**Background**

Police and army bomb teams need a tracked bomb disposal robot that can go where a person should not. It approaches a suspect parcel, shows it to the operator, and moves it or disrupts it. Many call-outs are in trains, buses and narrow corridors that larger robots can't enter. Small regional teams will buy it, carry it in an ordinary van and do most repairs themselves. It is a premium product: reliability and quick repair come before unit cost.

**Goals**

- Lift 8 kg at full reach, and grip parcels up to 200 mm wide.
- Reach 1.5 m above the floor, and 1.0 m ahead of the tracks.
- Drive at 6 km/h on the flat. Climb public stairs of 30° without going over backward.
- Show the way ahead and behind, the gripper at work, and an overview from at least 650 mm above the floor.
- Work for 2 h on one charge, including 15 min of driving and 10 min of arm work.
- Let the team change the battery on site without tools.

**Constraints**

- Width over everything fixed to the vehicle: 440 mm at most.
- Stowed for the van: 1,200 mm long and 600 mm high at most.
- Mass: 64 kg at most, for a two-person lift.
- Supply: 24 V, to suit the teams' chargers.
- It carries the teams' disruptor, which has a 30 mm barrel and is fired electrically.
- It works with their console: data at 900 MHz, video at 2.4 GHz, and a cable where radio is barred.
- If the link or the power fails, it stops, holds its load and can't fire.
- It works in rain and dirt.
- Volume: 60 a year. The maker has a general machine, sheet-metal and assembly shop, with outside suppliers for castings, mouldings, rubber, gears, coatings and electronics.

## Design

## What the brief turns into

The load's centre lies 1.34 m from the shoulder at full reach, so 8 kg asks 8 × 9.81 × 1.34 = 105 Nm. I estimate the upper arm and forearm at 6 kg each and the claw at 2.5 kg, centred 0.2, 0.7 and 1.1 m out. They add about 80 Nm, which makes 185 Nm.

On 30° stairs, 70 kg pulls back with 343 N. At a tyre radius of 0.12 m that is 21 Nm a side, before losses.

## Design decisions

**1. Three tyres a side inside a rubber track.** Bare wheels would leave 55 mm between tyres, where a stair's edge drops in. A toothed track would need its own tensioner. Here the tyres drive the track by friction, and inflating them tensions it. An aramid cord keeps its length, and 18 U-shaped guides keep it on the tyres.

**2. A 280 mm hull between 70 mm tracks.** With 8 mm between hull and track on each side, this makes 436 mm. The guides let each track wander about 1 mm, which makes 438; tracks 2 mm farther out would reach 442 and break the limit. The antenna post stands in that gap and is 4.76 mm thick, as 6.35 mm would leave the track less than 1 mm. Little width is left inside: from the middle outward, the drive motor reaches 72 mm, the axle sprockets lie between 84 and 120 mm, and the axle housings begin at 120 mm.

**3. Chains to all six wheels.** A 350 W gearmotor turns at 272 rpm, and 12:20 teeth bring this to 163 rpm, or 7.4 km/h. Each side is rated at 18 Nm and peaks at 54 Nm. Stairs exceed the rating for the seconds that a flight lasts. The controller is to allow 32 A for 15 s, against 18 A rated; the motors' heating is still to be worked out.

- The axles stand exactly 32 chain pitches apart (304.8 mm). They can't move to take up wear, because the track's cord wouldn't follow.
- An idler under each axle chain does it instead, in a slot with 43 mm of travel. It is clamped, not sprung, because either strand pulls in turn.
- An 84-link chain is 800 mm long. I renew it at 2% wear, which is 16 mm.

**4. The turret at the nose.** It stands 250 mm ahead of the middle, which gives 1,176 mm of reach ahead of the tracks. In the middle it would give 926 mm and miss the target. The price is that the load hangs 250 mm farther out and tips the robot more easily. At full reach, load and arm weigh 17.6 kg·m over the front axles, against about 55 kg × 0.305 m = 16.8 kg·m. The turret must move back 170 mm, which leaves 17.6 − 22.5 × 0.17 = 13.8 kg·m and 1,006 mm of reach, with the battery laid flat in the 72 mm under its drive. Once cut to 64 kg, the robot less its 14.5 kg arm holds against this with only 49.5 kg × 0.305 m = 15.1 kg·m, too close to trust without a test.

**5. Links of 430 and 525 mm that fold over each other.** Each is a pair of milled 6061 shells, 50 mm thick, with motors, worm sets and drivers sealed inside. Gearmotors hung outside a tube would be exposed to dirt and knocks. The claw hangs 53 mm to the left, so it folds back beside the forearm.

**6. A worm at turret, shoulder, elbow and wrist, with a planetary stage where the load is high.** A worm resists being driven back and lies flat in the link. I estimate the bronze wheel's contact stress at 340 MPa for 40 Nm. Taking 200 Nm directly would raise it by √5 to 760 MPa, above the 660 MPa that the bronze stands. So at shoulder and elbow the wheel turns the sun of a 5.2:1 stage.

| Joint | Needs at 8 kg | Rated | Drive |
|---|---|---|---|
| Shoulder | 185 Nm | 200 Nm | 3.7 Nm × 156 × 0.42 = 242 Nm, limited by current |
| Elbow | about 105 Nm | 120 Nm | same motor, lower limit |
| Wrist | about 34 Nm | 45 Nm | 3.4 Nm × 30 × 0.45 = 46 Nm |
| Turret | friction on the level | 45 Nm | as the wrist, without a brake |

The shoulder's gears are 20 mm wide and the elbow's 12 mm. At rated torque both carry the same load: 200 / 5.2 / 3 / 0.0075 / 20 = 85 N per mm. The worm's lead angle is 4.8°, which may creep under vibration, so shoulder, elbow and wrist motors have power-off brakes. A crossed roller ring under the deck takes the arm's tilting moment in 15 mm of height.

**7. A claw that rolls without end.** The jaw motor sits inside the hollow roll spindle and is fed through a slip ring. A motor in the fixed housing would need a rod or shaft through the spindle. A self-locking screw moves both fingers, and swivelling tips keep the pads flat on the parcel. The jaws open to 250 mm.

**8. A folding mast.** The overview camera tilts about an axis 748 mm up, so a fixed mast would break the 600 mm stowed limit. A camera on the arm would lose the overview whenever the arm works. The mast folds by 90° onto an indexing plunger and draws out by another 130 mm.

**9. A sprung bar behind.** Its rollers meet the floor as the nose rises, and it yields against a gas spring until the nose is past 35°. A rigid bar would lift the tracks off at the foot of the stairs.

**10. Drivers in the arm.** Eight conductors cross the shoulder: power, data, video and firing supply. With all drivers in the hull, every motor, brake and sensor in the arm would need its own wires through the 19 mm trunnion.

**11. Two 12 V, 8 Ah lead-acid blocks.** Lithium would be lighter but needs a protection circuit that passes the track motors' peaks of 2 × 54 A. Driving takes 2 × 3 A × 0.25 h = 1.5 Ah. With about 0.8 Ah for the arm and 2.3 Ah for electronics, a mission takes some 4.6 Ah.

**12. Two separate consents to fire.** The firing circuit has no supply until a key on the deck is turned and the operator arms it. Loss of the link turns off every motor bridge, sets the brakes and disarms the tool.

## Making 60 a year

- **Hull:** 4.76 mm 5052 sheet bent to a U, with 9.53 mm end walls welded in. The 6.35 mm 6061 deck has welded ribs that rest on the front axle housings and carry the arm's moment.
- **Arm shells, cheeks, claw housing:** milled 6061. Castings would need patterns, and their bearing seats would still need machining.
- **Palm, links, fingers:** 7075, milled or laser-cut.
- **Worms, wheel axles, wrist shaft, ring gears:** 42CrMo4. Suns and planets are case-hardened 16MnCr5.
- **Brackets, tool rail, covers:** laser-cut plate and sheet with drilled or tapped holes.
- **Track:** rubber cured round its cord. It is the one made part that needs a mould.
- **Bought:** motors, bearings, worm wheels, chains, sprockets, tyres, rims, cameras, radios, latches and gas springs.

## From bare hull to running robot

1. Weld and coat the hull; fit its camera, radios and sockets.
2. Fit axles, motors and take-ups; lay on and tension the chains.
3. Fit the electronics tray and battery pack.
4. Build the arm from its left shells, pressing in spiders and wrist shaft while a sleeve can still back the bearings. Close it with the right shells.
5. Join arm, deck and mast; add the turret drive from below.
6. Hinge and latch the deck.
7. Hang the tracks over the hubs, bolt the wheels on with flat tyres, and inflate.
8. Fasten the bar with the two lower rear eye bolts.

For service, the deck opens by 40° on locking stays. To take the arm off, lower the turret drive first, because its plate covers the arm's six screws. Two plugs under the deck part the wires.

## What the robot does and doesn't yet do

| Target | Verdict |
|---|---|
| 440 mm wide | Met nominally: 436, and 438 as the guides let each track wander about 1 mm. The tolerances of hull, axle parts and tracks must fit in the rest and are still to be added up |
| Stowed 1,200 × 600 mm | Length met, 1,085. Height to be tested: about 545 over the folded arm, but claw and camera head must find parking angles that clear each other, and so must elbow and mast once the turret moves back |
| 64 kg | Missed: about 70 kg by estimate. 6 kg must come out: a lithium pack that the teams' chargers can safely charge, with its protection circuit, for the 4.9 kg of lead blocks, then thinner hull sheet, end walls and deck, to be worked out together with strength and balance |
| 8 kg at full reach | Elbow and wrist meet it on estimated masses. The shoulder's 185 of 200 Nm is too close to count on: the arm must be weighed, and lightened if it asks for more. Ahead, the robot tips over by estimate: missed until the turret moves back, then to be tested. Sideways missed |
| 200 mm parcels | Met, 250 |
| Reach 1.5 m up, 1.0 m ahead | Met: 1.69 and 1.18 m, or 1.01 m ahead once the turret moves back |
| 6 km/h | Met, 7.4 |
| 30° stairs | To be tested, after working out the motors' heating and the balance with the arm stowed |
| Views; overview from 650 mm | Met: front, rear and claw cameras; overview's tilt axis at 748, lens above 710 at any tilt |
| 2 h a charge | To be tested; 4.6 Ah estimated of a nominal 8, of which lead-acid gives less in 2 h |
| Battery change without tools | Met as drawn: hand latches, two thumb screws, one plug. The flat pack's holder must open by hand too |
| 24 V, console links | 24 V met; charging the lithium pack from the teams' chargers is to be tested. Both radio bands and a tether socket are fitted; working with the teams' console is to be tested |
| 30 mm disruptor | The barrel fits the 30 mm clamp; recoil and firing to be tested. The teams must first give the disruptor's weight, which the arm's sums leave out, and its firing current |
| Safe on failure; rain and dirt | Holding the load on a side slope is missed until the turret has its brake; the rest is to be tested. The claw's roll motor needs a brake too if an off-centre parcel can turn it |
| Cost | Not costed |

**Trade-offs and open points**

- To the side, load and arm weigh about 14 kg·m over the track's edge, against 55 kg × 0.22 m = 12 kg·m, or 11 once the robot is down to 64 kg. Full load is for part reach only. This miss stays open: the buyer must be asked whether part reach will do. The controller must then hold the arm to that reach by its angle sensors, as if it always carried 8 kg, which it doesn't do yet; tilting tests set the limit. The model that follows doesn't yet have the turret moved back over a flat battery, the turret's braked motor or the 6 kg taken out, and all of these hold up its release.
- On a side slope above 14°, turning a full load at full reach exceeds the turret's 45 Nm. Its worm may creep there too, so the turret must take the wrist's braked motor, which is 12 mm longer and must point forward to clear the electronics tray once the turret moves back. Its brake needs wires and an output on the main board, which are still to be worked out.
- The hexagon fits allow about 0.8° of play at turret and wrist if their end clamps slip, and up to 1.8° at the limits of tolerance.
- Claw roll, jaws, pan and tilt have no angle sensors; the operator works them by eye.
- The bar's rollers hang 19 mm above the floor and can catch when reversing over debris. The bar needs a catch that holds it up on the flat, which isn't in the model yet.

design.py (build123d, millimetres) builds the pieces and their assembly, and ends with product, the parts list, where each made piece names the folder of its shop programs. Its other words: bodies: what moves as one, the first standing still; joins: how the copies of a body hold; joints: a tree, each at 0 in the pose drawn; stops: copies that meet at the end of a range; loops: pins that close a linkage; couples: gears, screws, belts and cables; rolls: how it runs on the floor; order: each copy with the way it comes from, and how far; show: about six seconds of the product at work; along: threaded on before the wire is fixed; yearly: how many are made in a year; spec: the ratings, loads, sizes and flows of such a product; drives: what moves each axis; tools: tool points with their payload; harnesses: wires and cables with their ends, holds and runs, cut to length; tolerances: datums, sizes and fits that matter, by piece. Part 1 of 6:

FILE: design.py
"""Tracked bomb disposal robot: six-wheel chain drive, five-axis arm, folding camera mast. The nose points to -x."""
import cmath
import math
from collections import defaultdict
from contextlib import contextmanager
from functools import cache

from build123d import *


# ---------------------------------------------------------------- stock and standards
T15, T2, T3, T5, T6, T10, T16, T19 = 1.52, 1.9, 3.04, 4.76, 6.35, 9.53, 15.88, 19.05  # sheet and plate gauges
PITCH = {2.5: 0.45, 3: 0.5, 4: 0.7, 5: 0.8, 6: 1, 8: 1.25, 10: 1.5}
CLEAR = {2.5: 2.9, 3: 3.4, 4: 4.5, 5: 5.5, 6: 6.6, 8: 9}
GLAND_M, GLAND_PITCH, GLAND_H = 10, 1, 9
LEAD_IN, PIN_SEAT, DOWEL_HOLE, DOWEL_L, DOWEL_OUT = 0.35, 4.98, 5.02, 8, 3.3  # a 5 mm pin is pressed in its seat and slides in its hole
EDGE_BREAK = 0.3  # cut on the open edges of pieces too large to tumble, and left undrawn
PX, NX, PY, NY, PZ, NZ = (1, 0, 0), (-1, 0, 0), (0, 1, 0), (0, -1, 0), (0, 0, 1), (0, 0, -1)
BOTH = (-1, 1)
CUT = Mode.SUBTRACT


def n7(d):
    """A bearing's seat."""
    return round(d - (0.02 if d > 30 else 0.01), 2)


def k6(d):
    """A bearing's journal."""
    return round(d + 0.01, 2)


def polar(r, angle, x=0, y=0):
    return x + r * math.cos(math.radians(angle)), y + r * math.sin(math.radians(angle))


def bolt_circle(d, count, start=0):
    return [polar(d / 2, start + 360 * k / count) for k in range(count)]


def corners(dx, dy, x=0, y=0):
    return [(x + i * dx / 2, y + j * dy / 2) for i in BOTH for j in BOTH]


# ---------------------------------------------------------------- hull
HULL_L, HULL_W, HULL_Z, RIM_Z, DECK_Z, HULL_BEND = 780, 280, 70, 210.2, 220, 6
FLOOR_Z, DECK_UNDER, SIDE_IN = HULL_Z + T5, DECK_Z - T6, HULL_W / 2 - T5
END_X, END_IN = HULL_L / 2, HULL_L / 2 - T10
GASKET_T, GASKET_W = 5, 9
RIB_IN, RIB_Z, LID_OPEN = 128, 192, 40
STAY_FOOT, STAY_TOP, STAY_Y = (257, 90), (65, 183), SIDE_IN - 9
RAIL_X, RAIL_L, RAIL_Y, RAIL_W, RAIL_H, RAIL_FLOOR = -38, 620, 118, 25, 12.5, 5
RAIL_SCREWS = [(x, 0) for x in (-290, 0, 290)]
RAIL_STOP_L, RAIL_STOP_X = 13, RAIL_X - RAIL_L / 2 - 6.7
LATCH_Y, HINGE_Y = 102, 104
LATCH_SCREWS = corners(30, 24, 0, 182)  # across, height
KEEPER_SCREWS = [(-END_X + 20, y) for y in (-14, 14)]
HINGE_WALL_SCREWS = [(y, 203) for y in (-7, 7)]
HINGE_DECK_SCREWS = [(END_X - 13, y) for y in (-20, 20)]
FRONT_CAMERA_Z, FRONT_LAMP_Z = 184, 150
FRONT_CAMERA_SCREWS = corners(40, 34, 0, FRONT_CAMERA_Z)
FRONT_LAMP_SCREWS = [(y, FRONT_LAMP_Z) for y in (-26, 26)]
FRONT_EYES = [(y, 168) for y in (-61, 61)]
HANDLE_D, HANDLE_W, HANDLE_OUT, HANDLE_BEND, HANDLE_Z, HANDLE_BLOCK_SCREW = 10, 130, 55, 20, 132, (7, -13)
REAR_EYES, BAR_EYES = [(y, 180) for y in (-100, 100)], [(y, 138) for y in (-100, 100)]
SOCKETS = [(y, 103) for y in (-98, 98)]  # charge and tether
REAR_BREATHER = (-72, 92)
RADIO_Y, RADIO_Z, RADIO_T = 36, 128, 18
RADIO_SCREWS = [(0, z) for z in (-34, 34)]

# ---------------------------------------------------------------- running gear
CHAIN_PITCH, ROLLER_D, AXLE_TEETH, MOTOR_TEETH = 9.525, 6.35, 20, 12  # ISO 606 06B
AXLE_PITCH = 32 * CHAIN_PITCH
AXLES = {"front": -AXLE_PITCH, "middle": 0, "rear": AXLE_PITCH}
TYRE_R, TYRE_W, RIM_R = 120, 58, 76
TRACK_Y, TRACK_W, BELT_T, CLEAT_H, GUIDES = 183, 70, 8, 10, 18
AXLE_Z = TYRE_R + BELT_T + CLEAT_H
GUIDE_W, GUIDE_H, GUIDE_BEND, GUIDE_PAD = 14, 34, 8, 10
GUIDE_SCREWS, BUSH_D, BUSH_L, BUSH_FLANGE = [(0, y) for y in (-20, 20)], 6, 5, 0.8
CORD_W, CORD_T, CORD_AT = 30, 1.4, T5 - 0.1
HOUSING_D, HOUSING_FLANGE, HOUSING_SCREWS = 52, 78, bolt_circle(66, 4, 45)
HOUSING_GASKET_T, FLANGE_FACE = 1, SIDE_IN - 0.8  # squeezed by a fifth
AXLE_IN, SPROCKET_L, TEETH_AT = 84, 18, 7  # sizes along an axle count from the hull's middle
CHAIN_ROWS = {"middle": 1, "front": 0}  # the chain that drives each of these axles lies on the outer (1) or inner (0) sprockets
HOUSING_IN, OUTER_BEARING, HOUSING_OUT, HUB_IN, HUB_FACE, RIM_FACE, HUB_OUT = 120, 152, 172, 174, 189, 195, 206
KEY_L, KEYS_AT, KEYWAY_TO, CAP_T = 26, (102, 190), 12.8, 4.5
WHEEL_BOLTS = bolt_circle(88, 5, 18)
MOTOR_X, MOTOR_Z, MOTOR_FACE = 135, 118, 72
MOTOR_SCREWS, SPROCKET_SCREW, PINION_OUT = corners(56, 36), (-12.5, 0, 13.5), AXLE_IN + 2 * TEETH_AT
BRACKET_L, BRACKET_FOOT, BRACKET_H = 84, 44, 78
BRACKET_SCREWS = [(x, 30) for x in (-30, 0, 30)]
IDLER_TEETH, IDLER_TIP_D, IDLER_HUB, IDLER_BUSH, IDLER_BORE, IDLER_W = 10, 34.5, 20, 15, 12, 12  # one under each axle chain
IDLER_BEHIND, IDLER_Z, IDLER_LOWEST, IDLER_TRAVEL = 7 * CHAIN_PITCH, 95, 93.5, 43  # behind the driven axle; it stands as set for a new chain
IDLER_PLAY, IDLER_FLOAT, IDLER_POST_AT = 0.04, 0.5, 8.5  # it floats either way into line with the chain, from whose middle the post's face counts
IDLER_JOURNAL = IDLER_W / 2 + IDLER_FLOAT
IDLER_POST_W, IDLER_POST_TOP, IDLER_POST_FEET, IDLER_SLOT = 36, 154, (-11.5, 11.5), 10.2
IDLER_PILOT_D, IDLER_PILOT_H, IDLER_PILOT_PLAY = 6, 1.2, 0.4
T_NUT_W, T_NUT_TONGUE, T_NUT_STEP = 15, 9.7, 6  # DIN 508 M8 x 10

# ---------------------------------------------------------------- battery and electronics
BLOCK, BATTERY_X, CASE_H, CASE_BEND = (65, 151, 95), -10, 127, 2
CASE_L = 2 * (BLOCK[0] + CASE_BEND + T15)
BATTERY_GUIDE_T, BATTERY_GUIDE_SCREWS, BATTERY_PLAY, BATTERY_LEAD_IN = 12.7, [(-4, y) for y in (-86, 86)], 0.3, 4
BATTERY_POST, TERMINALS, TERMINAL_H, FUSE_T, LUG_T = 7, [(x, 62) for x in (-17.5, 17.5)], 3, 0.8, 1.2
TRAY_X, TRAY_Z, TRAY_L, TRAY_W, TRAY_SLOT_X = 215, 159, 286, 154, 188
TRAY_POSTS = corners(266, 136, TRAY_X)
POST_H = TRAY_Z - FLOOR_Z
BOARD_T, STANDOFF_H = 1.6, 8
MAIN_X, MAIN_SIZE, MAIN_HOLES = 274, (140, 120), corners(130, 110) + [(0, -55), (0, 55)]
AMP_X, AMP_SIZE, AMP_HOLES, FUSES_AT = 120, (84, 110), corners(74, 100), [(-27, 21), (-27, 12)]
SIDE_TIES = 125
DRIVER_SIZE, DRIVER_HOLES = (74, 44), corners(66, 36)

# ---------------------------------------------------------------- worm set of turret, shoulder, elbow and wrist
WORM_MODULE, WHEEL_TEETH, WORM_PD, WHEEL_FACE, WORM_BACKLASH = 2, 30, 24, 16, 0.2
WORM_Y = (WORM_MODULE * WHEEL_TEETH + WORM_PD) / 2
WORM_LEAD = math.pi * WORM_MODULE
LEAD_ANGLE = math.degrees(math.atan(WORM_MODULE / WORM_PD))
WORM_HALF, WORM_SHOULDER, WORM_END, WORM_HEX, WORM_SOCKET, WHEEL_HEX, WHEEL_D = 13, 21, 30, 8, 11, 21, 65.5
CARRIER_BACK, CARRIER_FRONT, CARRIER_W = -33, 32, 42
CARRIER_SCREWS = [(-27, WORM_Y - 15), (-24, WORM_Y + 15.5), (16, WORM_Y + 15.5)]
CARRIER_DOWELS = [(-14, WORM_Y + 15.5), (24, WORM_Y + 10)]
GEARMOTOR_SCREWS, GEARBOX_D, ARM_MOTOR_L, WRIST_MOTOR_L, LIGHT_MOTOR_L = bolt_circle(50, 4, 45), 41.6, 132, 128, 116
CHOCK_X, CHOCK_L, CHOCK_SCREWS = 76, 35, [(x, 15) for x in (-13, 13)]
FLANGE_D, FLANGE_OUT, FLANGE_SCREWS = 54, 35, bolt_circle(41, 6, 30)
SENSOR_AT, SENSOR_T, HARDENED_PLAY = 11.5, 2.8, 0.08
HEX_PLAY = 0.08  # across the flats, where a made hexagon meets a bought one

# ---------------------------------------------------------------- planetary stage behind the worm at shoulder and elbow, module 1
SUN_TEETH, PLANET_TEETH, GEAR_SHIFT, SUN_HEX = 15, 24, 0.3, 11
RING_TEETH, GEAR_FACE = SUN_TEETH + 2 * PLANET_TEETH, {"shoulder": 20, "elbow": 12}
STAGE_RATIO = 1 + RING_TEETH / SUN_TEETH
PLANETS, SPIDER_POSTS = bolt_circle(SUN_TEETH + PLANET_TEETH, 3), bolt_circle(42, 3, 60)
SPIDER_D, SPIDER_BEARING, SPIDER_FACE, END_PLAY, SHIM_T, GEAR_FLOOR_T = 56, 22, 26.5, 0.1, 0.5, 8.8  # depths from the link's middle
RING_D, RING_BORE, RING_PCD, O_RING_GROOVE = 82, 61, 73.5, (79.8, 2, 2)  # the groove's diameter, width, and distance from the end
RING_DOWELS, RING_SCREWS = ([polar(RING_PCD / 2, a) for a in angles] for angles in ((-102, -34, 34, 102), (-82, 0, 82)))
RING_DOWEL_HOLE = 5.03  # a ring's four dowels go in at once and share its torque, so none has a slot
PLANET_PIN_SEAT, PLANET_PIN_HOLE, PLANET_PIN_IN = 9.97, 10.02, 3.2  # S7 in the spider; a pin is shut in between that seat's shoulder and the cheek
CHEEK_CUP_SEAT, SPIDER_CUP_SEAT = 11.97, 18.98  # drawn cups take R6 in aluminium, N6 in steel

# ---------------------------------------------------------------- turret and shoulder
TURRET_X, DISC_D, DISC_UNDER, DISC_Z, SHOULDER_Z = -250, 206, 230, 240, 320
RING_H, DRIVE_PLATE_T = 15, 9
RING_INNER, RING_OUTER = bolt_circle(65, 8, 22.5), bolt_circle(105, 8)
PLATE_SCREWS = RING_OUTER[4:] + RING_OUTER[:1]
SPINDLE_SCREWS, SPINDLE_PILOT, PLATE_PILOT = [polar(21.5, a + half) for half in (0, 180) for a in (-45, 0, 45)], 30, 120.02
STOP_R, STOP_ANGLE = 85, 44
CHEEK_R, CHEEK_IN, CHEEK_FLOOR, CHEEK_OUT, CHEEK_H = 45, 26, 42, 73, SHOULDER_Z - DISC_Z
CHEEK_FEET = corners(64, 30, 0, 49)
CHEEK_COVER_SCREWS = [(0, 41), (-41, 0), (41, 0), (-41, -60), (41, -60)]
CHEEK_WIRE, CHEEK_LAMP = 54, (-50, 35.5)
WIRE_COVER_SCREWS = [(x, 0) for x in (-42, 42)]

# ---------------------------------------------------------------- arm: x along the link, y toward its worm, z to the robot's right
UPPER_L, FORE_L = 430, 525
SHOULDER_POSE, ELBOW_POSE, WRIST_POSE, TILT_POSE = 75, -105, -62, -28
LINK_HALF, LINK_IN, LINK_WALL, NOSE_R, WRIST_R, WORM_SLANT, BOSS_D, BOARD_BOSS = 25, 21.5, 4, 42, 40, 11, 11, 5
UPPER_BOSSES = [(52, -34), (150, -30), (280, -30), (378, -34), (190, 30), (240, 30)]
UPPER_DOWELS, FORE_DOWELS = [(100, -32), (330, -32)], [(178, 60), (490, -38)]
DOWEL_FLOAT, DOWEL_SLOT_DEPTH = 0.5, 4  # the first dowel of each pair has this room either way in a slot of the right half
NIPPLE_AT, WAIST_SLOPE = (66, -NOSE_R, -11), 2.5
UPPER_BOARD = (UPPER_L / 2, -3)
GUARD_SCREWS, GUARD_Z = [(28, -27), (40, 3)], 11
FORE_TOP, FORE_ROOT = 72, 110
FORE_EDGE = [(FORE_ROOT, 14, 9), (180, 14, 60), (410, -48, 80), (FORE_L + WRIST_R, -WRIST_R, 38), (FORE_L + WRIST_R, FORE_TOP, 9),
             (205, FORE_TOP, 40), (FORE_ROOT, 49, 9)]
TOOL_BOSSES = [(u, 66) for u in (232, 292, 352)]
FORE_BOSSES = [TOOL_BOSSES[0], TOOL_BOSSES[2], (230, 7), (335, -21), (462, -39)]
FORE_BOARDS = [(284, 32), (414, -8.5)]
FORE_PANEL = [(215, 22, 6), (385, -26, 8), (404, 10, 8), (305, 26, 20), (283, 55, 8), (215, 55, 6)]
PANEL_DEPTH = 0.8
ACCESSORY_POINTS, CLEAT_AT, CLEAT_SLOPE, CLEAT_SCREWS = [(u, -2) for u in (428, 458)], (256, -6.5, 11), 15.1, [(x, 0) for x in (-8, 8)]
ELBOW_R, ELBOW_OUT, ELBOW_END, ELBOW_TOP, ELBOW_SEAT, ELBOW_POST = 44, 48, 206, 49, 35, (45, 37)
ELBOW_SCREWS, ELBOW_WIRE = [(u, 32) for u in (148, 170, 192)], (125, 32)
ELBOW_COVER_SCREWS = [(-28, 38), (-8, -35), (60, 42), (200, 20), (200, 43)]
WRIST_GLAND, SIGHT_GLAND, TOOL_GLAND = (478, 2), (345, 14), (322, -6)
TOOL_CLAMP_U, TOOL_AT, TOOL_BORE, SIGHT_U = 252, (58, 66), 30, 400  # across from the rail's face, height
TOOL_FEET, LASERS, AIM_CAMERA = (56, 76), [(TOOL_AT[0], y) for y in (100, 32)], (27, 66)

# ---------------------------------------------------------------- claw: x along it from the wrist, z across the jaws
CLAW_Y, CLAW_HALF, CLAW_FLOOR, CLAW_WALL_AT, CLAW_END = 53, 27, 24, 92, 116
CLAW_OPEN = T3 - CLAW_HALF
CLAW_COVER_SCREWS = [(-31, 0), (30, 31), (88, 30), (104, -40)]
ROLL_TEETH, ROLL_PINION_TEETH, SPUR_BACKLASH = 44, 17, 0.1  # module 1
ROLL_MOTOR_Y = -(ROLL_TEETH + ROLL_PINION_TEETH) / 2
ROLL_BEARINGS, ROLL_GEAR_AT, ROLL_MOTOR_AT, SLIP_BRACKET_AT, JAW_MOTOR_AT, SPINDLE_END = (95, 109), 74, 66, 24, 119, 46
ROLL_JOURNAL = 29.98  # slides through both 6806 bearings, behind which the housing has no room for an anvil
SMALL_MOTOR_SCREWS, SMALL_MOTOR_L, SMALL_HEX = [(0, -9), (0, 9)], 56, 5
RETAINER_SCREWS = [(y, z) for y in (-21, 21) for z in (-17, 17)]
PALM_AT, PALM_BASE, PALM_T, PALM_SCREWS = 128, 6, 16, corners(38, 26)
OUTER_PIVOT, INNER_PIVOT, OUTER_L, INNER_L, KNUCKLE_L = 154 + 34j, 183 + 18j, 80, 81, 40
CRANK_L, CRANK_ANGLE, JAW_POSE, LINK_R = 22.5, -122, 36, 6
TIP_FROM, TIP_TO, TIP_W, TIP_T, PAD_T, GRIP = 356, 414, 24, 4, 3, 75
TIP_R, TIP_SWING = 4.7, (-7, 10.2)  # the tips swivel, so that the pads lie flat at any opening
CLAW_CAMERA_SCREWS, CLAW_GLANDS = [(104, 2), (104, 16)], [(0, 0), (24, 15)]

# ---------------------------------------------------------------- mast, head and antenna
MAST_X, MAST_Y, FOLD_X, FOLD_Z, FOOT_W = 340, -100, -14, 340, 50
MAST_FEET, FOLD_STOP_R, FOLD_STOP_ANGLE = (-20, 16), 22, -25
INDEX_R, INDEX_TRAVEL, MAST_POST = 24, 6, (-36, 383)
FOOT_UNDER, MAST_SEAT, FOOT_TOP, LOWER_TOP, UPPER_FOOT, HEAD_Z, MAST_TRAVEL = 322, 352, 382, 552, 402, 630, 130
LOWER_D, LOWER_WALL, UPPER_D, UPPER_WALL, GUIDE_Z, GUIDE_GROOVE = 32, 3, 25, 3, 560, 2.1
MAST_ARM_L, MAST_ARM_T, REAR_CAMERA_Z, VIDEO_ANTENNA_Z = 52, T10, 392, 470
SPIGOT_SCREWS = (-14, -30)
PAN_TEETH, PAN_BASE_H, HEAD_HALF, HEAD_LEFT, HEAD_RIGHT, HEAD_POST, HEAD_STEP, HEAD_TOP, TILT_Z = 36, 27, 23, -60, 42, -20, 48, 137, 118
HEAD_FLOOR = PAN_BASE_H + 7
TILT_WALL, TILT_SCREWS, HATCH_Z, HATCH_W, HATCH_STRAIGHT, HATCH_SCREWS = 13, bolt_circle(30, 3, 90), 98, 26, 18, corners(33, 50)
HEAD_SCREWS = [(-15, 26), (13, 26), (-16, -18), (14, -18)]
HEAD_COVER_SCREWS = [(-55.5, 132.5), (-55, 31), (-26, 31), (6, 31), (36, 31)]
PAN_MOTOR_SCREWS, TILT_MOTOR_SCREWS = [(x, -PAN_TEETH) for x in (-6.5, 6.5)], [(x, TILT_Z - 16) for x in (-8, 8)]
CAMERA_FRONT, CAMERA_BACK, CAMERA_HALF, CAMERA_SIDE, CAMERA_OPEN = -35, 62, 27, -15, 39
CAMERA_MID = (CAMERA_SIDE + CAMERA_OPEN + 3) / 2
CAMERA_COVER_SCREWS, HUB_SCREWS = corners(88, 45, 13.5), bolt_circle(18, 3, 90)
POST_X, POST_SCREWS, WHIP_Z, WHIP_Y, WHIP_STOP_R, WHIP_STOP_ANGLE = 350, [(0, 178), (0, 200)], 320, 174, 11, -135
SPEAKER_AT, MICROPHONE_AT, SWITCH_AT = (325, 58), (325, -18), (362, 20)
SPEAKER_SCREWS = corners(44, 44)
ARMING_KEY_AT, DECK_BREATHER = (272, 28), (240, 0)
DECK_GLANDS = {"mast": (215, -78), "video": (290, -100), "rear": (366, -42), "data": (355, 108)}

# ---------------------------------------------------------------- anti-flip bar
BAR_HALF, BAR_FACE = 66, END_X + T10
BAR_PIVOT, STRUT_TOP, STRUT_FOOT, ROLLER_AT, GRIP_AT = (420, 98), (414, 200), (574, 44), (609, 45), (438, 266)
BAR_GAP, BAR_LIFT, BAR_ROLLER_D, BAR_ROLLER_W, BAR_ROLLER_Y = 27, 52, 52, 18, 61  # the bar yields until the nose is 37 degrees up
GRIP_SCREWS, LUG_SCREWS, ROLLER_AXLE_END = (172, 202), (-10, 10), BAR_ROLLER_Y + BAR_ROLLER_W - 3.6

# ---------------------------------------------------------------- materials and finishes
AL, AL_SHEET, AL_HARD, SHAFT_STEEL, STAINLESS = "aluminium 6061-T6", "aluminium 5052-H32", "aluminium 7075-T6", "alloy steel 42CrMo4", "stainless steel 303"
BRONZE, BRASS, ACETAL, GEAR_STEEL = "phosphor bronze", "brass C360", "acetal (POM)", "case-hardening steel 16MnCr5"
BLACK, PLASTIC, RUBBER, BRIGHT, DARK_STEEL = "#1d1e21 paint", "#18191b plastic", "#2b2d31 rubber", "stainless steel", "blackened steel"
ANODISED = "#1d1e21 anodised"
PIECES, MAKERS = {}, {}


def made(name, material, finish=ANODISED, **words):
    """Enters a piece that the shop makes in the parts list."""
    def enter(maker):
        PIECES[name] = {"folder": maker.__name__.removeprefix("make_"), "material": material, "finish": finish, **words}
        MAKERS[name] = cache(maker)
        return MAKERS[name]
    return enter


def bought(name, sold_as, finish=BRIGHT, **words):
    """Enters a bought part in the parts list."""
    def enter(maker):
        PIECES[name] = {"bought": sold_as, "finish": finish, **words}
        MAKERS[name] = cache(maker)
        return MAKERS[name]
    return enter


# ================================================================ features, used inside BuildPart
SIDE_VIEW = Plane.XZ  # sketch (x, z), extruded toward -y
END_VIEW = Plane.YZ  # sketch (y, z), extruded toward +x


def at_z(points, z):
    return [(a, b, z) for a, b in points]


def at_y(points, y):
    return [(a, y, b) for a, b in points]


def at_x(points, x):
    return [(x, a, b) for a, b in points]


def aim(point, way, x_dir=None):
    """A place whose z points along way."""
    return Location(Plane(point, x_dir or (PY if abs(Vector(way).X) > 0.9 else PX), way))


def spot(frame, x=0, y=0, z=0):
    return tuple(round(v, 4) for v in (frame * Pos(x, y, z)).position)


def heading(frame, way=PZ):
    return tuple(round(v, 6) for v in (frame * Pos(way)).position - frame.position)


def outline(points):
    """A face through corners (x, y) or (x, y, radius)."""
    joints = []
    for before, here, after in zip(points[-1:] + points[:-1], points, points[1:] + points[:1]):
        p = Vector(*here[:2])
        a, b = (Vector(*before[:2]) - p).normalized(), (Vector(*after[:2]) - p).normalized()
        r, half = here[2] if len(here) > 2 else 0, math.radians(a.get_angle(b)) / 2
        joints.append((p + a * (r / math.tan(half)), p + (a + b).normalized() * (r / math.sin(half) - r), p + b * (r / math.tan(half))) if r else (p,))
    edges = []
    for joint, following in zip(joints, joints[1:] + joints[:1]):
        if len(joint) == 3:
            edges.append(Edge.make_three_point_arc(*joint))
        if (following[0] - joint[-1]).length > 1e-6:
            edges.append(Edge.make_line(joint[-1], following[0]))
    face = Face(Wire(edges))
    return face if face.normal_at().Z > 0 else -face


def wrap(circles):
    """A face like a belt laid anticlockwise round circles (x, y, radius); a negative radius is a hollow."""
    spans = []
    for (x0, y0, r0), (x1, y1, r1) in zip(circles, circles[1:] + circles[:1]):
        spans.append(math.degrees(math.atan2(y1 - y0, x1 - x0) - math.acos((r0 - r1) / math.hypot(x1 - x0, y1 - y0))))
    edges = []
    for k, (x, y, r) in enumerate(circles):
        arrive, leave, (nx, ny, nr) = spans[k - 1], spans[k], circles[(k + 1) % len(circles)]
        turn = (leave - arrive) % 360 if r > 0 else -((arrive - leave) % 360)
        edges.append(Edge.make_three_point_arc(*(polar(r, arrive + turn * f, x, y) for f in (0, 0.5, 1))))
        edges.append(Edge.make_line(polar(r, leave, x, y), polar(nr, leave, nx, ny)))
    return Face(Wire(edges))


def rect(x0, x1, y0, y1, r=0):
    return outline([(x0, y0, r), (x1, y0, r), (x1, y1, r), (x0, y1, r)])


def round_face(d, x=0, y=0):
    return Face(Wire.make_circle(d / 2, Plane((x, y, 0))))


def arc_slot(centre, r, start, sweep, width):
    end, half = start + sweep, width / 2
    arc = lambda radius, a, b, about: Edge.make_three_point_arc(*(polar(radius, t, *about) for t in (a, (a + b) / 2, b)))
    return Face(Wire([arc(r + half, start, end, centre), arc(half, end, end + 180, polar(r, end, *centre)),
                      arc(r - half, end, start, centre), arc(half, start + 180, start + 360, polar(r, start, *centre))]))


def less_bosses(face, bosses, d, r):
    """A pocket's outline that leaves screw bosses on its wall, blended with the cutter's radius."""
    face = max(face.cut(*(round_face(d, *p) for p in bosses)).faces(), key=lambda f: f.area)
    sharp = []
    for vertex in face.vertices():
        ways = [e.tangent_at(t) for e in face.edges() for t in (0, 1) if (e.position_at(t) - Vector(vertex)).length < 1e-4]
        if abs(ways[0].dot(ways[1])) < 0.999:
            sharp.append(vertex)
    return face.fillet_2d(r, sharp)


def tooth_half(module, teeth, backlash, shift, r):
    """Half the angle that an involute tooth of 20 degrees fills at radius r."""
    pitch, pressure = module * teeth / 2, math.radians(20)
    involute = lambda a: math.tan(a) - a
    thickness = module * (math.pi / 2 + 2 * shift * math.tan(pressure)) - backlash
    return math.degrees(thickness / (2 * pitch) + involute(pressure) - involute(math.acos(min(pitch * math.cos(pressure) / r, 1))))


def gear_face(module, teeth, backlash, shift=0, addendum=1, dedendum=1.25):
    """One tooth is centred on +x."""
    pitch = module * teeth / 2
    base, root, tip = pitch * math.cos(math.radians(20)), pitch + (shift - dedendum) * module, pitch + (shift + addendum) * module
    half = lambda r: tooth_half(module, teeth, backlash, shift, r)
    low = max(base, root)
    edges = []
    for k in range(teeth):
        mid, step = 360 * k / teeth, 360 / teeth
        for side in BOTH:
            edges.append(Edge.make_three_point_arc(*(polar(r, mid + side * half(r)) for r in (low, (low + tip) / 2, tip))))
            if low > root:
                edges.append(Edge.make_line(polar(root, mid + side * half(low)), polar(low, mid + side * half(low))))
        edges.append(Edge.make_three_point_arc(*(polar(tip, mid + f * half(tip)) for f in (-1, 0, 1))))
        edges.append(Edge.make_three_point_arc(*(polar(root, a) for a in (mid + half(low), mid + step / 2, mid + step - half(low)))))
    return Face(Wire.combine(edges)[0])


def pad(face, z0, z1, mode=Mode.ADD, plane=Plane.XY):
    """Extrudes a sketch from z0 to z1 along its plane's normal."""
    extrude(plane.offset(z0) * face, z1 - z0, dir=plane.z_dir, mode=mode)


def pad_y(face, y0, y1, mode=Mode.ADD):
    pad(face, -y1, -y0, mode, SIDE_VIEW)


def pad_x(face, x0, x1, mode=Mode.ADD):
    pad(face, x0, x1, mode, END_VIEW)


def hexagon(across_flats):
    return outline([polar(across_flats / math.sqrt(3), 60 * k) for k in range(6)])


def stepped(start, steps, c, inward):
    """One side of a turned section: steps (diameter, up to z), each outside corner with a lead-in chamfer c."""
    points, z0, way = [], start, -1 if inward else 1
    for k, (d, z1) in enumerate(steps):
        r = d / 2
        before = way * (d - steps[k - 1][0]) / 2 if k else 9
        after = way * (d - steps[k + 1][0]) / 2 if k + 1 < len(steps) else 9
        points += [(r - way * c, z0), (r, z0 + c)] if c and before > c else [(r, z0)]
        points += [(r, z1 - c), (r - way * c, z1)] if c and after > c else [(r, z1)]
        z0 = z1
    return points


def turned(start, outside, inside=(), c=0.4):
    """Revolves a stepped section about z."""
    inner = stepped(start, inside, c, True) if inside else [(0, start), (0, outside[-1][1])]
    revolve(Plane.XZ * outline(stepped(start, outside, c, False) + inner[::-1]), Axis.Z)


def pegs(points, way, d, height):
    with Locations(*(aim(p, way) for p in points)):
        Cylinder(d / 2, height, align=(Align.CENTER, Align.CENTER, Align.MIN))


def holes(points, way, d, depth):
    """Holes that enter at points, on a face that looks along way."""
    with Locations(*(aim(p, way) for p in points)):
        Cylinder(d / 2, depth, align=(Align.CENTER, Align.CENTER, Align.MAX), mode=CUT)


def seats(points, way, d, depth):
    """Bores with a lead-in."""
    holes(points, way, d, depth)
    with Locations(*(aim(p, way) for p in points)):
        Cone(d / 2, d / 2 + LEAD_IN, LEAD_IN, align=(Align.CENTER, Align.CENTER, Align.MAX), mode=CUT)


def blind_taps(points, way, m, depth):
    holes(points, way, m, depth)
    holes(points, way, round(m - PITCH[m] + 0.001, 1), depth + 2 * PITCH[m])


def blind_reams(points, way, d, depth):
    holes(points, way, d, depth)
    holes(points, way, round(d - 0.2, 1), depth + 0.8)


def countersunk(points, way, m, depth):
    """For ISO 10642 heads."""
    holes(points, way, CLEAR[m], depth)
    with Locations(*(aim(p, way) for p in points)):
        Cone(m / 2, 1.12 * m, 0.62 * m, align=(Align.CENTER, Align.CENTER, Align.MAX), mode=CUT)


def counterbored(points, way, m, depth, sunk):
    holes(points, way, CLEAR[m], depth)
    holes(points, way, {3: 6.5, 4: 8, 5: 10, 6: 11}[m], sunk)


def threads(points, way, m, depth, male=False, pitch=None):
    return [{"male": male, "d": m, "pitch": pitch or PITCH[m], "from": p, "to": tuple(Vector(p) - Vector(way) * depth)} for p in points]


# ================================================================ standard parts
SCREW_KINDS = {"Cap": "ISO4762", "Button": "ISO7380", "Countersunk": "ISO10642", "Set": "ISO4026"}
CAP_HEAD = {3: (5.5, 2.5), 4: (7, 3), 5: (8.5, 4), 6: (10, 5), 8: (13, 6)}  # head, key
BUTTON_HEAD = {2.5: (4.7, 1.5), 3: (5.7, 2), 4: (7.6, 2.5), 5: (9.5, 3), 6: (10.5, 4), 8: (14, 5)}


def make_screw(kind, m, length):
    head, key = (CAP_HEAD if kind == "Cap" else BUTTON_HEAD)[m]
    r, shank = head / 2, [(0, -length), (0.4 * m, -length), (m / 2, 0.1 * m - length)]
    crown = {"Cap": [(m / 2, 0), (r, 0), (r, 0.9 * m), (0.9 * r, m)],
             "Button": [(m / 2, 0), (r, 0), (r, 0.08 * m), (0.8 * r, 0.42 * m, 0.4 * m), (0.48 * r, 0.55 * m)],
             "Countersunk": [(m / 2, -0.62 * m), (1.12 * m, 0)], "Set": [(m / 2, 0)]}[kind]
    top = crown[-1][1]
    with BuildPart() as screw:
        revolve(Plane.XZ * outline(shank + crown + [(0, top)]), Axis.Z)
        pad(hexagon(m / 2 if kind == "Set" else key), top - 0.42 * m, top, CUT)
    return screw.part


def make_ring(bore, outside, width):
    with BuildPart() as ring:
        turned(0, [(outside, width)], [(bore, width)], c=0)
    return ring.part


BEARINGS = {"6004": (20, 27, 42, 12), "6005": (25, 32, 47, 12), "6801": (12, 14.9, 21, 5), "6803": (17, 19.9, 26, 5),  # bore, inner ring, outside, width
            "6804": (20, 23.8, 32, 7), "6805": (25, 28.8, 37, 7), "6806": (30, 33.8, 42, 7), "6905": (25, 30, 42, 9)}
SEALED_GRAMS = {"6005": 40, "6801": 3, "6803": 4, "6804": 9, "6805": 11, "6806": 12, "6905": 21}  # of each ring
SPECIAL_BEARINGS = {size: ("sealed ball bearing {}-2RS, {} x {} x {}".format(size, BEARINGS[size][0], *BEARINGS[size][2:]), grams) for size, grams in SEALED_GRAMS.items()}
for size, (bore, land, outside, width) in BEARINGS.items():
    sold_as, grams = SPECIAL_BEARINGS.get(size, (f"BEARING {size}", 0))
    weight = {"grams": grams, "material": "steel"} if grams else {}
    bought(f"Bearing {size} inner", sold_as, **weight)(lambda sizes=(bore, land, width): make_ring(*sizes))
    bought(f"Bearing {size} outer", sold_as, **weight)(lambda sizes=(land + 0.2, outside, width): make_ring(*sizes))
for bore, outside, width, grams in ((8, 12, 8, 2.7), (10, 14, 10, 4.1), (10, 14, 12, 4.8), (13, 19, 12, 9)):
    bought(f"Needle cup {bore}x{width}", f"drawn cup needle bearing HK{bore:02}{width:02}", grams=grams, material="steel")(lambda sizes=(bore + 0.03, outside, width): make_ring(*sizes))


THRUST_BEARING = "angular contact ball bearing 7002 A, 30 degrees, 15 x 32 x 9"  # takes the shaft's thrust toward +z


@bought("Bearing 7002 inner", THRUST_BEARING, grams=15, material="steel")
def make_thrust_bearing_inner():  # with the balls and their cage
    with BuildPart() as ring:
        turned(0, [(20.4, 2.5), (28.4, 6.5), (19, 9)], [(15, 9)], c=0)
    return ring.part


@bought("Bearing 7002 outer", THRUST_BEARING, grams=15, material="steel")
def make_thrust_bearing_outer():
    with BuildPart() as ring:
        turned(0, [(32, 9)], [(28.6, 6.53), (26, 9)], c=0)
    return ring.part


def make_pin(d, length):
    with BuildPart() as pin:
        turned(0, [(d, length)], c=0.5)
    return pin.part


bought("Dowel", f"hardened dowel pin DIN 6325, 5 m6 x {DOWEL_L}", grams=1.2, material="steel")(lambda: make_pin(5.01, DOWEL_L))


# ================================================================ hull
def channel(width, height, t, r):
    """The section of a sheet bent to a U."""
    w = width / 2
    return outline([(-w, height), (-w, 0, r + t), (w, 0, r + t), (w, height), (w - t, height), (w - t, t, r), (t - w, t, r), (t - w, height)])


def bracket_screws(side):
    return [(MOTOR_X + x, side * (MOTOR_FACE + y)) for x, y in BRACKET_SCREWS]


def chain_y(row):
    return AXLE_IN + row * SPROCKET_L + TEETH_AT


IDLER_POSTS = {(side, driven): (AXLES[driven] + IDLER_BEHIND, side * (chain_y(row) + IDLER_POST_AT + T10 / 2)) for side in BOTH for driven, row in CHAIN_ROWS.items()}


def idler_feet(x, y):
    return [(x + along, y) for along in IDLER_POST_FEET]


def floor_screws():
    guides = [(BATTERY_X + end * (CASE_L / 2 + x), y) for end in BOTH for x, y in (*BATTERY_GUIDE_SCREWS, (BATTERY_POST, 0))]
    return guides + TRAY_POSTS + [point for post in IDLER_POSTS.values() for point in idler_feet(*post)]


@made("Hull tub", AL_SHEET, BLACK)
def make_hull_tub():
    axles = [(x, AXLE_Z - HULL_Z) for x in AXLES.values()]
    with BuildPart() as tub:
        pad_x(channel(HULL_W, RIM_Z - HULL_Z, T5, HULL_BEND), -END_X, END_X)
        holes(at_y(axles, HULL_W / 2), PY, HOUSING_D + 0.4, HULL_W)
        holes(at_y([(x + a, z + b) for x, z in axles for a, b in HOUSING_SCREWS], HULL_W / 2), PY, CLEAR[5], HULL_W)
        holes([(POST_X, HULL_W / 2, z - HULL_Z) for _, z in POST_SCREWS], PY, 4, T5)
        holes([(STAY_FOOT[0], HULL_W / 2, STAY_FOOT[1] - HULL_Z)], PY, CLEAR[6], HULL_W)
        countersunk(at_z(bracket_screws(-1) + bracket_screws(1), 0), NZ, 4, T5)
        countersunk(at_z(floor_screws(), 0), NZ, 5, T5)
        holes(at_z(IDLER_POSTS.values(), T5), PZ, IDLER_PILOT_D + IDLER_PILOT_PLAY, IDLER_PILOT_H + IDLER_PILOT_PLAY)  # blind seats that locate the idler posts
    return tub.part


def end_wall_face():
    w = SIDE_IN - 0.1
    return outline([(-w, RIM_Z), (-w, FLOOR_Z, HULL_BEND + 0.2), (w, FLOOR_Z, HULL_BEND + 0.2), (w, RIM_Z)])


def handle_block_screws():
    return [(side * (HANDLE_W / 2 + HANDLE_BLOCK_SCREW[0]), HANDLE_Z + HANDLE_BLOCK_SCREW[1]) for side in BOTH]


@made("Front wall", AL_SHEET, BLACK)
def make_front_wall():
    with BuildPart() as wall:
        pad(end_wall_face(), 0, T10)
        holes([(0, FRONT_CAMERA_Z, T10)], PZ, 36.4, T10)
        holes([(0, FRONT_LAMP_Z, T10)], PZ, 12, T10)
        holes(at_z(FRONT_CAMERA_SCREWS + FRONT_LAMP_SCREWS, T10), PZ, CLEAR[3], T10)
        holes([(side * HANDLE_W / 2, HANDLE_Z, T10) for side in BOTH], PZ, CLEAR[5], T10)
        holes(at_z(handle_block_screws(), T10), PZ, 4, T10)
        holes(at_z(FRONT_EYES, T10), PZ, 8, T10)  # M8 for the eye bolts
        holes([(side * LATCH_Y + y, z, T10) for side in BOTH for y, z in LATCH_SCREWS], PZ, 4, T10)
    return wall.part


@made("Rear wall", AL_SHEET, BLACK)
def make_rear_wall():
    with BuildPart() as wall:
        pad(end_wall_face(), 0, T10)
        holes(at_z(REAR_EYES + BAR_EYES, T10), PZ, 8, T10)  # M8 for the eye bolts
        holes(at_z(SOCKETS, T10), PZ, 12, T10)  # M12 x 1 panel sockets
        holes([(*REAR_BREATHER, T10)], PZ, 16, T10)
        holes([(side * (HINGE_Y + y), z, T10) for side in BOTH for y, z in HINGE_WALL_SCREWS], PZ, 4, T10)
        holes([(side * RADIO_Y, RADIO_Z + z, T10) for side in BOTH for _, z in RADIO_SCREWS], PZ, 4, T10)
    return wall.part


def mast_feet():
    return [(MAST_X + x, MAST_Y + side * (FOOT_W + T10) / 2) for side in BOTH for x in MAST_FEET]


@made("Deck", AL, BLACK)
def make_deck():
    fittings = [(x, side * LATCH_Y + y) for side in BOTH for x, y in KEEPER_SCREWS] + [(x, side * HINGE_Y + y) for side in BOTH for x, y in HINGE_DECK_SCREWS]
    rails = [(RAIL_X + x, side * RAIL_Y) for side in BOTH for x, _ in RAIL_SCREWS]
    with BuildPart() as deck:
        pad(rect(-END_X, END_X, -HULL_W / 2, HULL_W / 2, 3), 0, T6)
        holes([(TURRET_X, 0, T6)], PZ, 84, T6)
        holes([(TURRET_X + x, y, T6) for x, y in RING_OUTER], PZ, 5, T6)
        holes([(TURRET_X - STOP_R, 0, T6)], PZ, 6, T6)
        holes(at_z(fittings + [(RAIL_STOP_X, side * RAIL_Y) for side in BOTH], T6), PZ, 4, T6)
        holes(at_z(rails + [(SPEAKER_AT[0] + x, SPEAKER_AT[1] + y) for x, y in SPEAKER_SCREWS], T6), PZ, 3, T6)
        countersunk(at_z(mast_feet(), 0), NZ, 5, T6)
        holes(at_z([*DECK_GLANDS.values(), MICROPHONE_AT], T6), PZ, GLAND_M, T6)
        holes(at_z([SWITCH_AT, ARMING_KEY_AT, DECK_BREATHER], T6), PZ, 16, T6)
        holes([(*SPEAKER_AT, T6)], PZ, 15, T6)
    return deck.part


@made("Deck rib", AL, BLACK)
def make_deck_rib():  # keeps the deck on its gasket under the arm's moment; its foot rests on the front axle housing
    front, foot = AXLES["front"], AXLE_Z + HOUSING_FLANGE / 2
    with BuildPart() as rib:
        pad(outline([(-365, DECK_UNDER), (-365, RIB_Z, 6), (front - 25, RIB_Z, 6), (front - 12, foot, 4), (front + 12, foot, 4), (front + 25, RIB_Z, 6),
                     (252, RIB_Z, 6), (310, RIB_Z + 10, 6), (310, DECK_UNDER)]), 0, T6)
    return rib.part


@made("Stay lug", AL, BLACK)
def make_stay_lug():
    x, z = STAY_TOP
    with BuildPart() as lug:
        pad(outline([(x - 22, DECK_UNDER), (x - 8, z - 8, 7), (x + 8, z - 8, 7), (x + 22, DECK_UNDER)]), 0, T6)
        holes([(x, z, 0)], NZ, 6, T6)
    return lug.part


STAY = "locking gas spring 6/15, 350 N, with bushed eyes; latches at full stroke"  # the pair lifts with 125 Nm, and leaves 40 to 80 N for the hand at the nose
HINGE_AT = complex(END_X + 9, DECK_Z - 1)
STAY_L, STAY_TUBE_L = math.dist(STAY_FOOT, STAY_TOP), 180
STAY_STROKE = abs(HINGE_AT + (complex(*STAY_TOP) - HINGE_AT) * cmath.rect(1, -math.radians(LID_OPEN)) - complex(*STAY_FOOT)) - STAY_L


@bought("Stay tube", STAY, BLACK, grams=85, material="steel")
def make_stay_tube():  # z toward the hull's side
    with BuildPart() as tube:
        pegs([(0, 0, -4.9)], PZ, 14, 9.8)
        pegs([(0, 0, 0)], PX, 8, 30)
        pegs([(26, 0, 0)], PX, 15, STAY_TUBE_L - 26)
        holes([(STAY_TUBE_L - 8, 0, 0)], PX, 13.1, 12 + STAY_STROKE)
        holes([(STAY_TUBE_L, 0, 0)], PX, 6.1, 8)
        holes([(0, 0, 5)], PZ, 8.1, 10)
    return tube.part


@bought("Stay rod", STAY, "chrome", grams=50, material="steel")
def make_stay_rod():
    piston = STAY_TUBE_L - 8 - STAY_STROKE
    with BuildPart() as rod:
        pegs([(piston, 0, 0)], NX, 13, 8)
        pegs([(piston, 0, 0)], PX, 6, STAY_L - piston)
        pegs([(STAY_L, 0, -4.9)], PZ, 14, SIDE_IN - STAY_Y + 4.8)
        holes([(STAY_L, 0, -5)], NZ, 8.1, 20)
    return rod.part


bought("Stay sleeve", "steel spacer sleeve 6.1 x 8 x 10", grams=2, material="steel")(lambda: make_ring(6.1, 8, 10))


@bought("Sleeve nut", "stainless sleeve nut M6, 8 x 14, flat head", grams=4, material="stainless steel", threads=threads([(0, 0, -14)], NZ, 6, 12))
def make_sleeve_nut():
    with BuildPart() as nut:
        turned(-14, [(8, 0), (12, 2)], c=0.3)
        holes([(0, 0, -14)], NZ, 6, 12)
        pad(hexagon(4), -0.5, 2, CUT)
    return nut.part


@made("Deck gasket", "foam", RUBBER)
def make_deck_gasket():  # closed-cell EPDM, squeezed by a third
    with BuildPart() as gasket:
        pad(rect(-END_X, END_X, -HULL_W / 2, HULL_W / 2, 3), 0, GASKET_T)
        pad(rect(GASKET_W - END_X, END_X - GASKET_W, 0.6 - SIDE_IN, SIDE_IN - 0.6, 3), 0, GASKET_T, CUT)
    return gasket.part


RAIL_SECTION = [(RAIL_W / 2, 0), (RAIL_W / 2, RAIL_H - 1), (RAIL_W / 2 - 1, RAIL_H), (3.25, RAIL_H), (3.25, 10.3), (7, 10.3), (7, 8), (4, RAIL_FLOOR)]
RAIL_SECTION += [(-y, z) for y, z in reversed(RAIL_SECTION)]  # 25 series T-slot


@made("Deck rail", "aluminium 6063-T6", "aluminium")
def make_deck_rail():
    with BuildPart() as rail:
        pad_x(outline(RAIL_SECTION), -RAIL_L / 2, RAIL_L / 2)
        holes(at_z(RAIL_SCREWS, RAIL_FLOOR), PZ, CLEAR[3], RAIL_FLOOR)
    return rail.part


@made("Rail stop", AL)
def make_rail_stop():
    with BuildPart() as stop:
        pad(rect(-RAIL_STOP_L / 2, RAIL_STOP_L / 2, -RAIL_W / 2, RAIL_W / 2, 2), 0, T10)
        holes([(0, 0, 0)], NZ, CLEAR[4], T10)
    return stop.part


@made("Handle block", AL)
def make_handle_block():  # steadies the handle's foot
    with BuildPart() as block:
        pad(rect(-11, 15, -21, 11, 3), 0, T10)
        holes([(0, 0, 0)], NZ, HANDLE_D + 0.2, T10)
        holes([(*HANDLE_BLOCK_SCREW, 0)], NZ, CLEAR[4], T10)
    return block.part


@made("Front handle", "stainless steel 304", BLACK)
def make_front_handle():
    w = HANDLE_W / 2
    with BuildPart() as handle:
        with BuildLine(Plane.XZ):
            FilletPolyline((-w, 0), (-w, HANDLE_OUT), (w, HANDLE_OUT), (w, 0), radius=HANDLE_BEND)
        sweep(round_face(HANDLE_D, -w))
        blind_taps([(-w, 0, 0), (w, 0, 0)], NZ, 5, 12)
    return handle.part


@bought("Eye bolt", "long-shank eye bolt M8 x 18, stainless", grams=48, material="stainless steel", threads=threads([(0, 0, 0)], PZ, 8, 18, male=True))
def make_eye_bolt():
    with BuildPart() as bolt:
        turned(-18, [(8, 0), (20, 6)], c=0.6)
        with Locations(Pos(0, 0, 19) * Rot(90, 0, 0)):
            Torus(13.5, 3.5)
    return bolt.part


LATCH = "butterfly draw latch with keeper, stainless, 42 wide"


@bought("Latch body", LATCH, grams=70, material="stainless steel")
def make_latch_body():
    with BuildPart() as latch:
        pad_x(rect(-21, 21, 163, 207, 4), -2, 0)
        pad_x(rect(-10, 10, 168, 213, 2), -8, -2)
        pegs([(-8, 0, 184)], NX, 18, 4)
        pad_x(rect(-9, 9, 134, 186, 3), -14, -12)  # wing, folded down
        pad_x(rect(-9, 9, 197, 204, 3.4), -10.5, -8)  # the slider's guide
        pegs(at_x(corners(12, 18, 0, 182), -8), NX, 3, 1)  # rivets
        holes(at_x(LATCH_SCREWS, -2), NX, CLEAR[4], 2)
    return latch.part


@bought("Latch keeper", LATCH, grams=20, material="stainless steel")
def make_latch_keeper():
    with BuildPart() as keeper:
        pad_y(outline([(27, DECK_Z), (27, DECK_Z + 2), (-8, DECK_Z + 2, 4), (-8, 213), (0, 213), (0, DECK_Z)]), -21, 21)
        holes([(x + END_X, y, DECK_Z + 2) for x, y in KEEPER_SCREWS], PZ, CLEAR[4], 2)
    return keeper.part


HINGE, HINGE_PIN = "barrel hinge 54 wide, black aluminium", (HINGE_AT.real - END_X, HINGE_AT.imag)


@bought("Hinge wall leaf", HINGE, BLACK, grams=25, material="aluminium")
def make_hinge_wall_leaf():
    with BuildPart() as leaf:
        pad(rect(0, 3, 196, 211), -27, 27)
        pad(rect(2, 9, 208, 214), -12, 12)
        pegs([(*HINGE_PIN, -12)], PZ, 15, 24)
        pegs([(*HINGE_PIN, -27)], PZ, 6, 54)
        holes([(3, z, y) for y, z in HINGE_WALL_SCREWS], PX, CLEAR[4], 3)
    return leaf.part

@bought("Hinge deck leaf", HINGE, BLACK, grams=25, material="aluminium")
def make_hinge_deck_leaf():
    with BuildPart() as leaf:
        pad(rect(-20, 6, DECK_Z, DECK_Z + 3), -27, 27)
        pegs([(*HINGE_PIN, -27)], PZ, 15, 54)
        holes([(*HINGE_PIN, 12.1)], PZ, 16, 24.2)
        holes([(*HINGE_PIN, 27)], PZ, 6.1, 54)
        holes([(x - END_X, DECK_Z + 3, y) for x, y in HINGE_DECK_SCREWS], PY, CLEAR[4], 3)
    return leaf.part


# ================================================================ running gear; z runs outward along the axle
@made("Axle housing", AL)
def make_axle_housing():
    with BuildPart() as housing:
        turned(HOUSING_IN, [(HOUSING_D, SIDE_IN - 8), (HOUSING_FLANGE, FLANGE_FACE), (HOUSING_D, HOUSING_OUT)],
               [(n7(42), HOUSING_IN + 12), (37, OUTER_BEARING), (n7(42), HOUSING_OUT)])  # seats for 6004 bearings
        holes(at_z(HOUSING_SCREWS, FLANGE_FACE), PZ, 5, 8)
    return housing.part


@made("Housing gasket", "rubber NBR", RUBBER)
def make_housing_gasket():
    with BuildPart() as gasket:
        turned(0, [(HOUSING_FLANGE, HOUSING_GASKET_T)], [(HOUSING_D + 0.2, HOUSING_GASKET_T)], c=0)
        holes(at_z(HOUSING_SCREWS, 0), NZ, CLEAR[5], HOUSING_GASKET_T)
    return gasket.part


def key_face(z, length, width=6):
    return rect(-width / 2, width / 2, z - length / 2, z + length / 2, width / 2)


@made("Axle", SHAFT_STEEL, DARK_STEEL)
def make_axle():
    with BuildPart() as axle:
        turned(AXLE_IN + 0.3, [(k6(20), OUTER_BEARING + 12), (25, HUB_IN), (20, HUB_OUT - 0.3)])
        for z in KEYS_AT:
            pad_x(key_face(z, KEY_L), 6.5, 11, CUT)  # DIN 6885
        blind_taps([(0, 0, AXLE_IN + 0.3)], NZ, 6, 13)
        blind_taps([(0, 0, HUB_OUT - 0.3)], PZ, 6, 13)
    return axle.part


@bought("Key", f"parallel key DIN 6885 A 6 x 6 x {KEY_L}", grams=7, material="steel")
def make_key():
    with BuildPart() as key:
        pad_x(key_face(0, KEY_L - 0.1, 5.98), 6.5, 12.5)
    return key.part


@made("Shaft cap", STAINLESS, BRIGHT)
def make_shaft_cap():
    with BuildPart() as cap:
        turned(0, [(30, CAP_T)], c=0.8)
        countersunk([(0, 0, CAP_T)], PZ, 6, CAP_T)
    return cap.part


@made("Axle spacer", AL, "aluminium")
def make_axle_spacer():
    with BuildPart() as spacer:
        turned(0, [(34, SPROCKET_L - 1), (27, SPROCKET_L)], [(20.1, SPROCKET_L)], c=0)
        pad(rect(0, KEYWAY_TO, -3, 3), 0, SPROCKET_L, CUT)
    return spacer.part


@made("Axle sleeve", AL, "aluminium")
def make_axle_sleeve():  # passes the end screw's force from inner ring to inner ring
    with BuildPart() as sleeve:
        turned(HOUSING_IN + 12, [(27, OUTER_BEARING)], [(20.2, OUTER_BEARING)], c=0.3)
    return sleeve.part


@bought("Axle seal", "radial lip seal 25 x 42 x 7 NBR", RUBBER, grams=10, material="rubber NBR")
def make_axle_seal():
    with BuildPart() as seal:
        revolve(Plane.XZ * outline([(21, 0), (21, 7), (12.5, 7), (12.5, 2), (14, 2), (15, 5), (19, 5), (19, 0)]), Axis.Z)
    return seal.part


@made("Wheel hub", AL)
def make_wheel_hub():
    with BuildPart() as hub:
        turned(HUB_IN, [(38, HUB_FACE - 9), (102, HUB_FACE), (36, HUB_OUT)], [(20.02, HUB_OUT)])
        pad(rect(0, KEYWAY_TO, -3, 3), HUB_IN, HUB_OUT, CUT)
        holes(at_z(WHEEL_BOLTS, HUB_FACE), PZ, 6, 9)
    return hub.part


WHEEL = "wheel 250 x 58: pneumatic tyre on a ribbed five-bolt rim"  # drawn as the track holds it in to 240; at 1.5 bar it pulls each strand to 540 N


@bought("Rim", WHEEL, PLASTIC, grams=330, material="PA6-GF30")
def make_rim():
    z0, z1 = TRACK_Y - 24, TRACK_Y + 24
    with BuildPart() as rim:
        turned(z0, [(2 * RIM_R, z1)], [(2 * RIM_R - 10, HUB_FACE), (36.2, RIM_FACE), (2 * RIM_R - 10, z1)], c=1)
        rib = Solid.extrude(Plane.XZ.offset(-1.5) * outline([(20, RIM_FACE), (RIM_R - 4, RIM_FACE), (RIM_R - 4, z1 - 2), (20, RIM_FACE + 5)]), (0, -3, 0))
        with PolarLocations(0, 10):
            add(rib)
        turned(RIM_FACE, [(43, RIM_FACE + 7)], [(36.2, RIM_FACE + 7)], c=0)
        holes(at_z(WHEEL_BOLTS, RIM_FACE), PZ, CLEAR[6], RIM_FACE - HUB_FACE)
        pegs([(*polar(60, 54), RIM_FACE)], PZ, 7, 12)  # valve
    return rim.part


@bought("Tyre", WHEEL, "#34373d rubber", grams=620, material="rubber")
def make_tyre():
    w = TYRE_W / 2
    with BuildPart() as tyre:
        revolve(Plane.XZ * outline([(RIM_R, TRACK_Y - 23), (RIM_R + 12, TRACK_Y - w, 20), (TYRE_R, TRACK_Y - w, 14), (TYRE_R, TRACK_Y + w, 14),
                                    (RIM_R + 12, TRACK_Y + w, 20), (RIM_R, TRACK_Y + 23)]), Axis.Z)
    return tyre.part


def on_track(count):
    """The place on the track's inner face after so many guide pitches: x along the track, y outward."""
    straight, bow = 2 * AXLE_PITCH, math.pi * TYRE_R
    half, s = divmod((count + 0.3) * 2 * (straight + bow) / GUIDES, straight + bow)
    turn = Rot(0, 0, 180 * half)
    if s < straight:
        return turn * Pos(s - AXLE_PITCH, TYRE_R)
    return turn * Pos(AXLE_PITCH, 0) * Rot(0, 0, -math.degrees((s - straight) / TYRE_R)) * Pos(0, TYRE_R)


def guide_places():
    return [on_track(k) * Pos(0, T5) * Rot(90, 0, 0) for k in range(GUIDES)]


def track_face(r):
    return wrap([(-AXLE_PITCH, 0, r), (AXLE_PITCH, 0, r)])


def track_screws():
    return [place * aim((x, y, T5 - GUIDE_PAD), NZ) for place in guide_places() for x, y in GUIDE_SCREWS]


def guide_seats():
    with Locations(*(on_track(k) for k in range(GUIDES))):
        Box(GUIDE_W + 0.6, 2 * T5, TRACK_W, mode=CUT)


@bought("Track cord", f"endless woven aramid band {CORD_W} x {CORD_T}, dipped for bonding to rubber, 12 kN", "#b9a24a plastic", grams=85, material="aramid")
def make_track_cord():  # in the mould it is stretched over the bars that form the guides' seats
    with BuildPart() as cord:
        pad(track_face(TYRE_R + CORD_AT + CORD_T), -CORD_W / 2, CORD_W / 2)
        pad(track_face(TYRE_R + CORD_AT), -CORD_W / 2, CORD_W / 2, CUT)
        guide_seats()
    return cord.part


def track_blank():
    w, top = TRACK_W / 2, BELT_T + CLEAT_H
    cleat = Solid.extrude(Pos(0, 0, -w) * outline([(-15, BELT_T - 2), (15, BELT_T - 2), (9, top, 3), (-9, top, 3)]), (0, 0, TRACK_W))
    pad_over_guide = Solid.extrude(Pos(0, 0, -w) * outline([(-13, BELT_T - 2), (13, BELT_T - 2), (9, GUIDE_PAD), (-9, GUIDE_PAD)]), (0, 0, TRACK_W))
    with BuildPart() as track:
        pad(track_face(TYRE_R + BELT_T), -w, w)
        pad(track_face(TYRE_R), -w, w, CUT)
        with Locations(*(on_track(k + f) for k in range(GUIDES) for f in (0.27, 0.73))):
            add(cleat)
        with Locations(*(on_track(k) for k in range(GUIDES))):
            add(pad_over_guide)
        guide_seats()
    return track.part


@made("Track", "rubber NR", RUBBER)
def make_track():
    blank, cord, places = track_blank(), make_track_cord(), track_screws()
    with BuildPart() as track:
        add(blank)
        add(cord, mode=CUT)
        with Locations(*places):
            Hole(BUSH_D / 2, GUIDE_PAD - T5 + 0.1)
    return track.part


@bought("Track bush", f"flanged stainless compression limiter 4.2 x {BUSH_D} x {BUSH_L}, flange 14", grams=1.4, material="stainless steel")
def make_track_bush():  # the screw clamps it to the guide; its flange squeezes the rubber
    with BuildPart() as bush:
        turned(0, [(BUSH_D, BUSH_L), (14, BUSH_L + BUSH_FLANGE)], [(4.2, BUSH_L + BUSH_FLANGE)], c=0)
    return bush.part


@made("Track guide", AL_SHEET)
def make_track_guide():
    with BuildPart() as guide:
        pad_x(channel(TRACK_W, GUIDE_H, T5, GUIDE_BEND), -GUIDE_W / 2, GUIDE_W / 2)
        fillet(guide.edges().filter_by(Axis.Y).group_by(Axis.Z)[-1], 4)
        holes(at_z(GUIDE_SCREWS, 0), NZ, 4, T5)
    return guide.part


def pitch_radius(teeth):
    return CHAIN_PITCH / 2 / math.sin(math.pi / teeth)
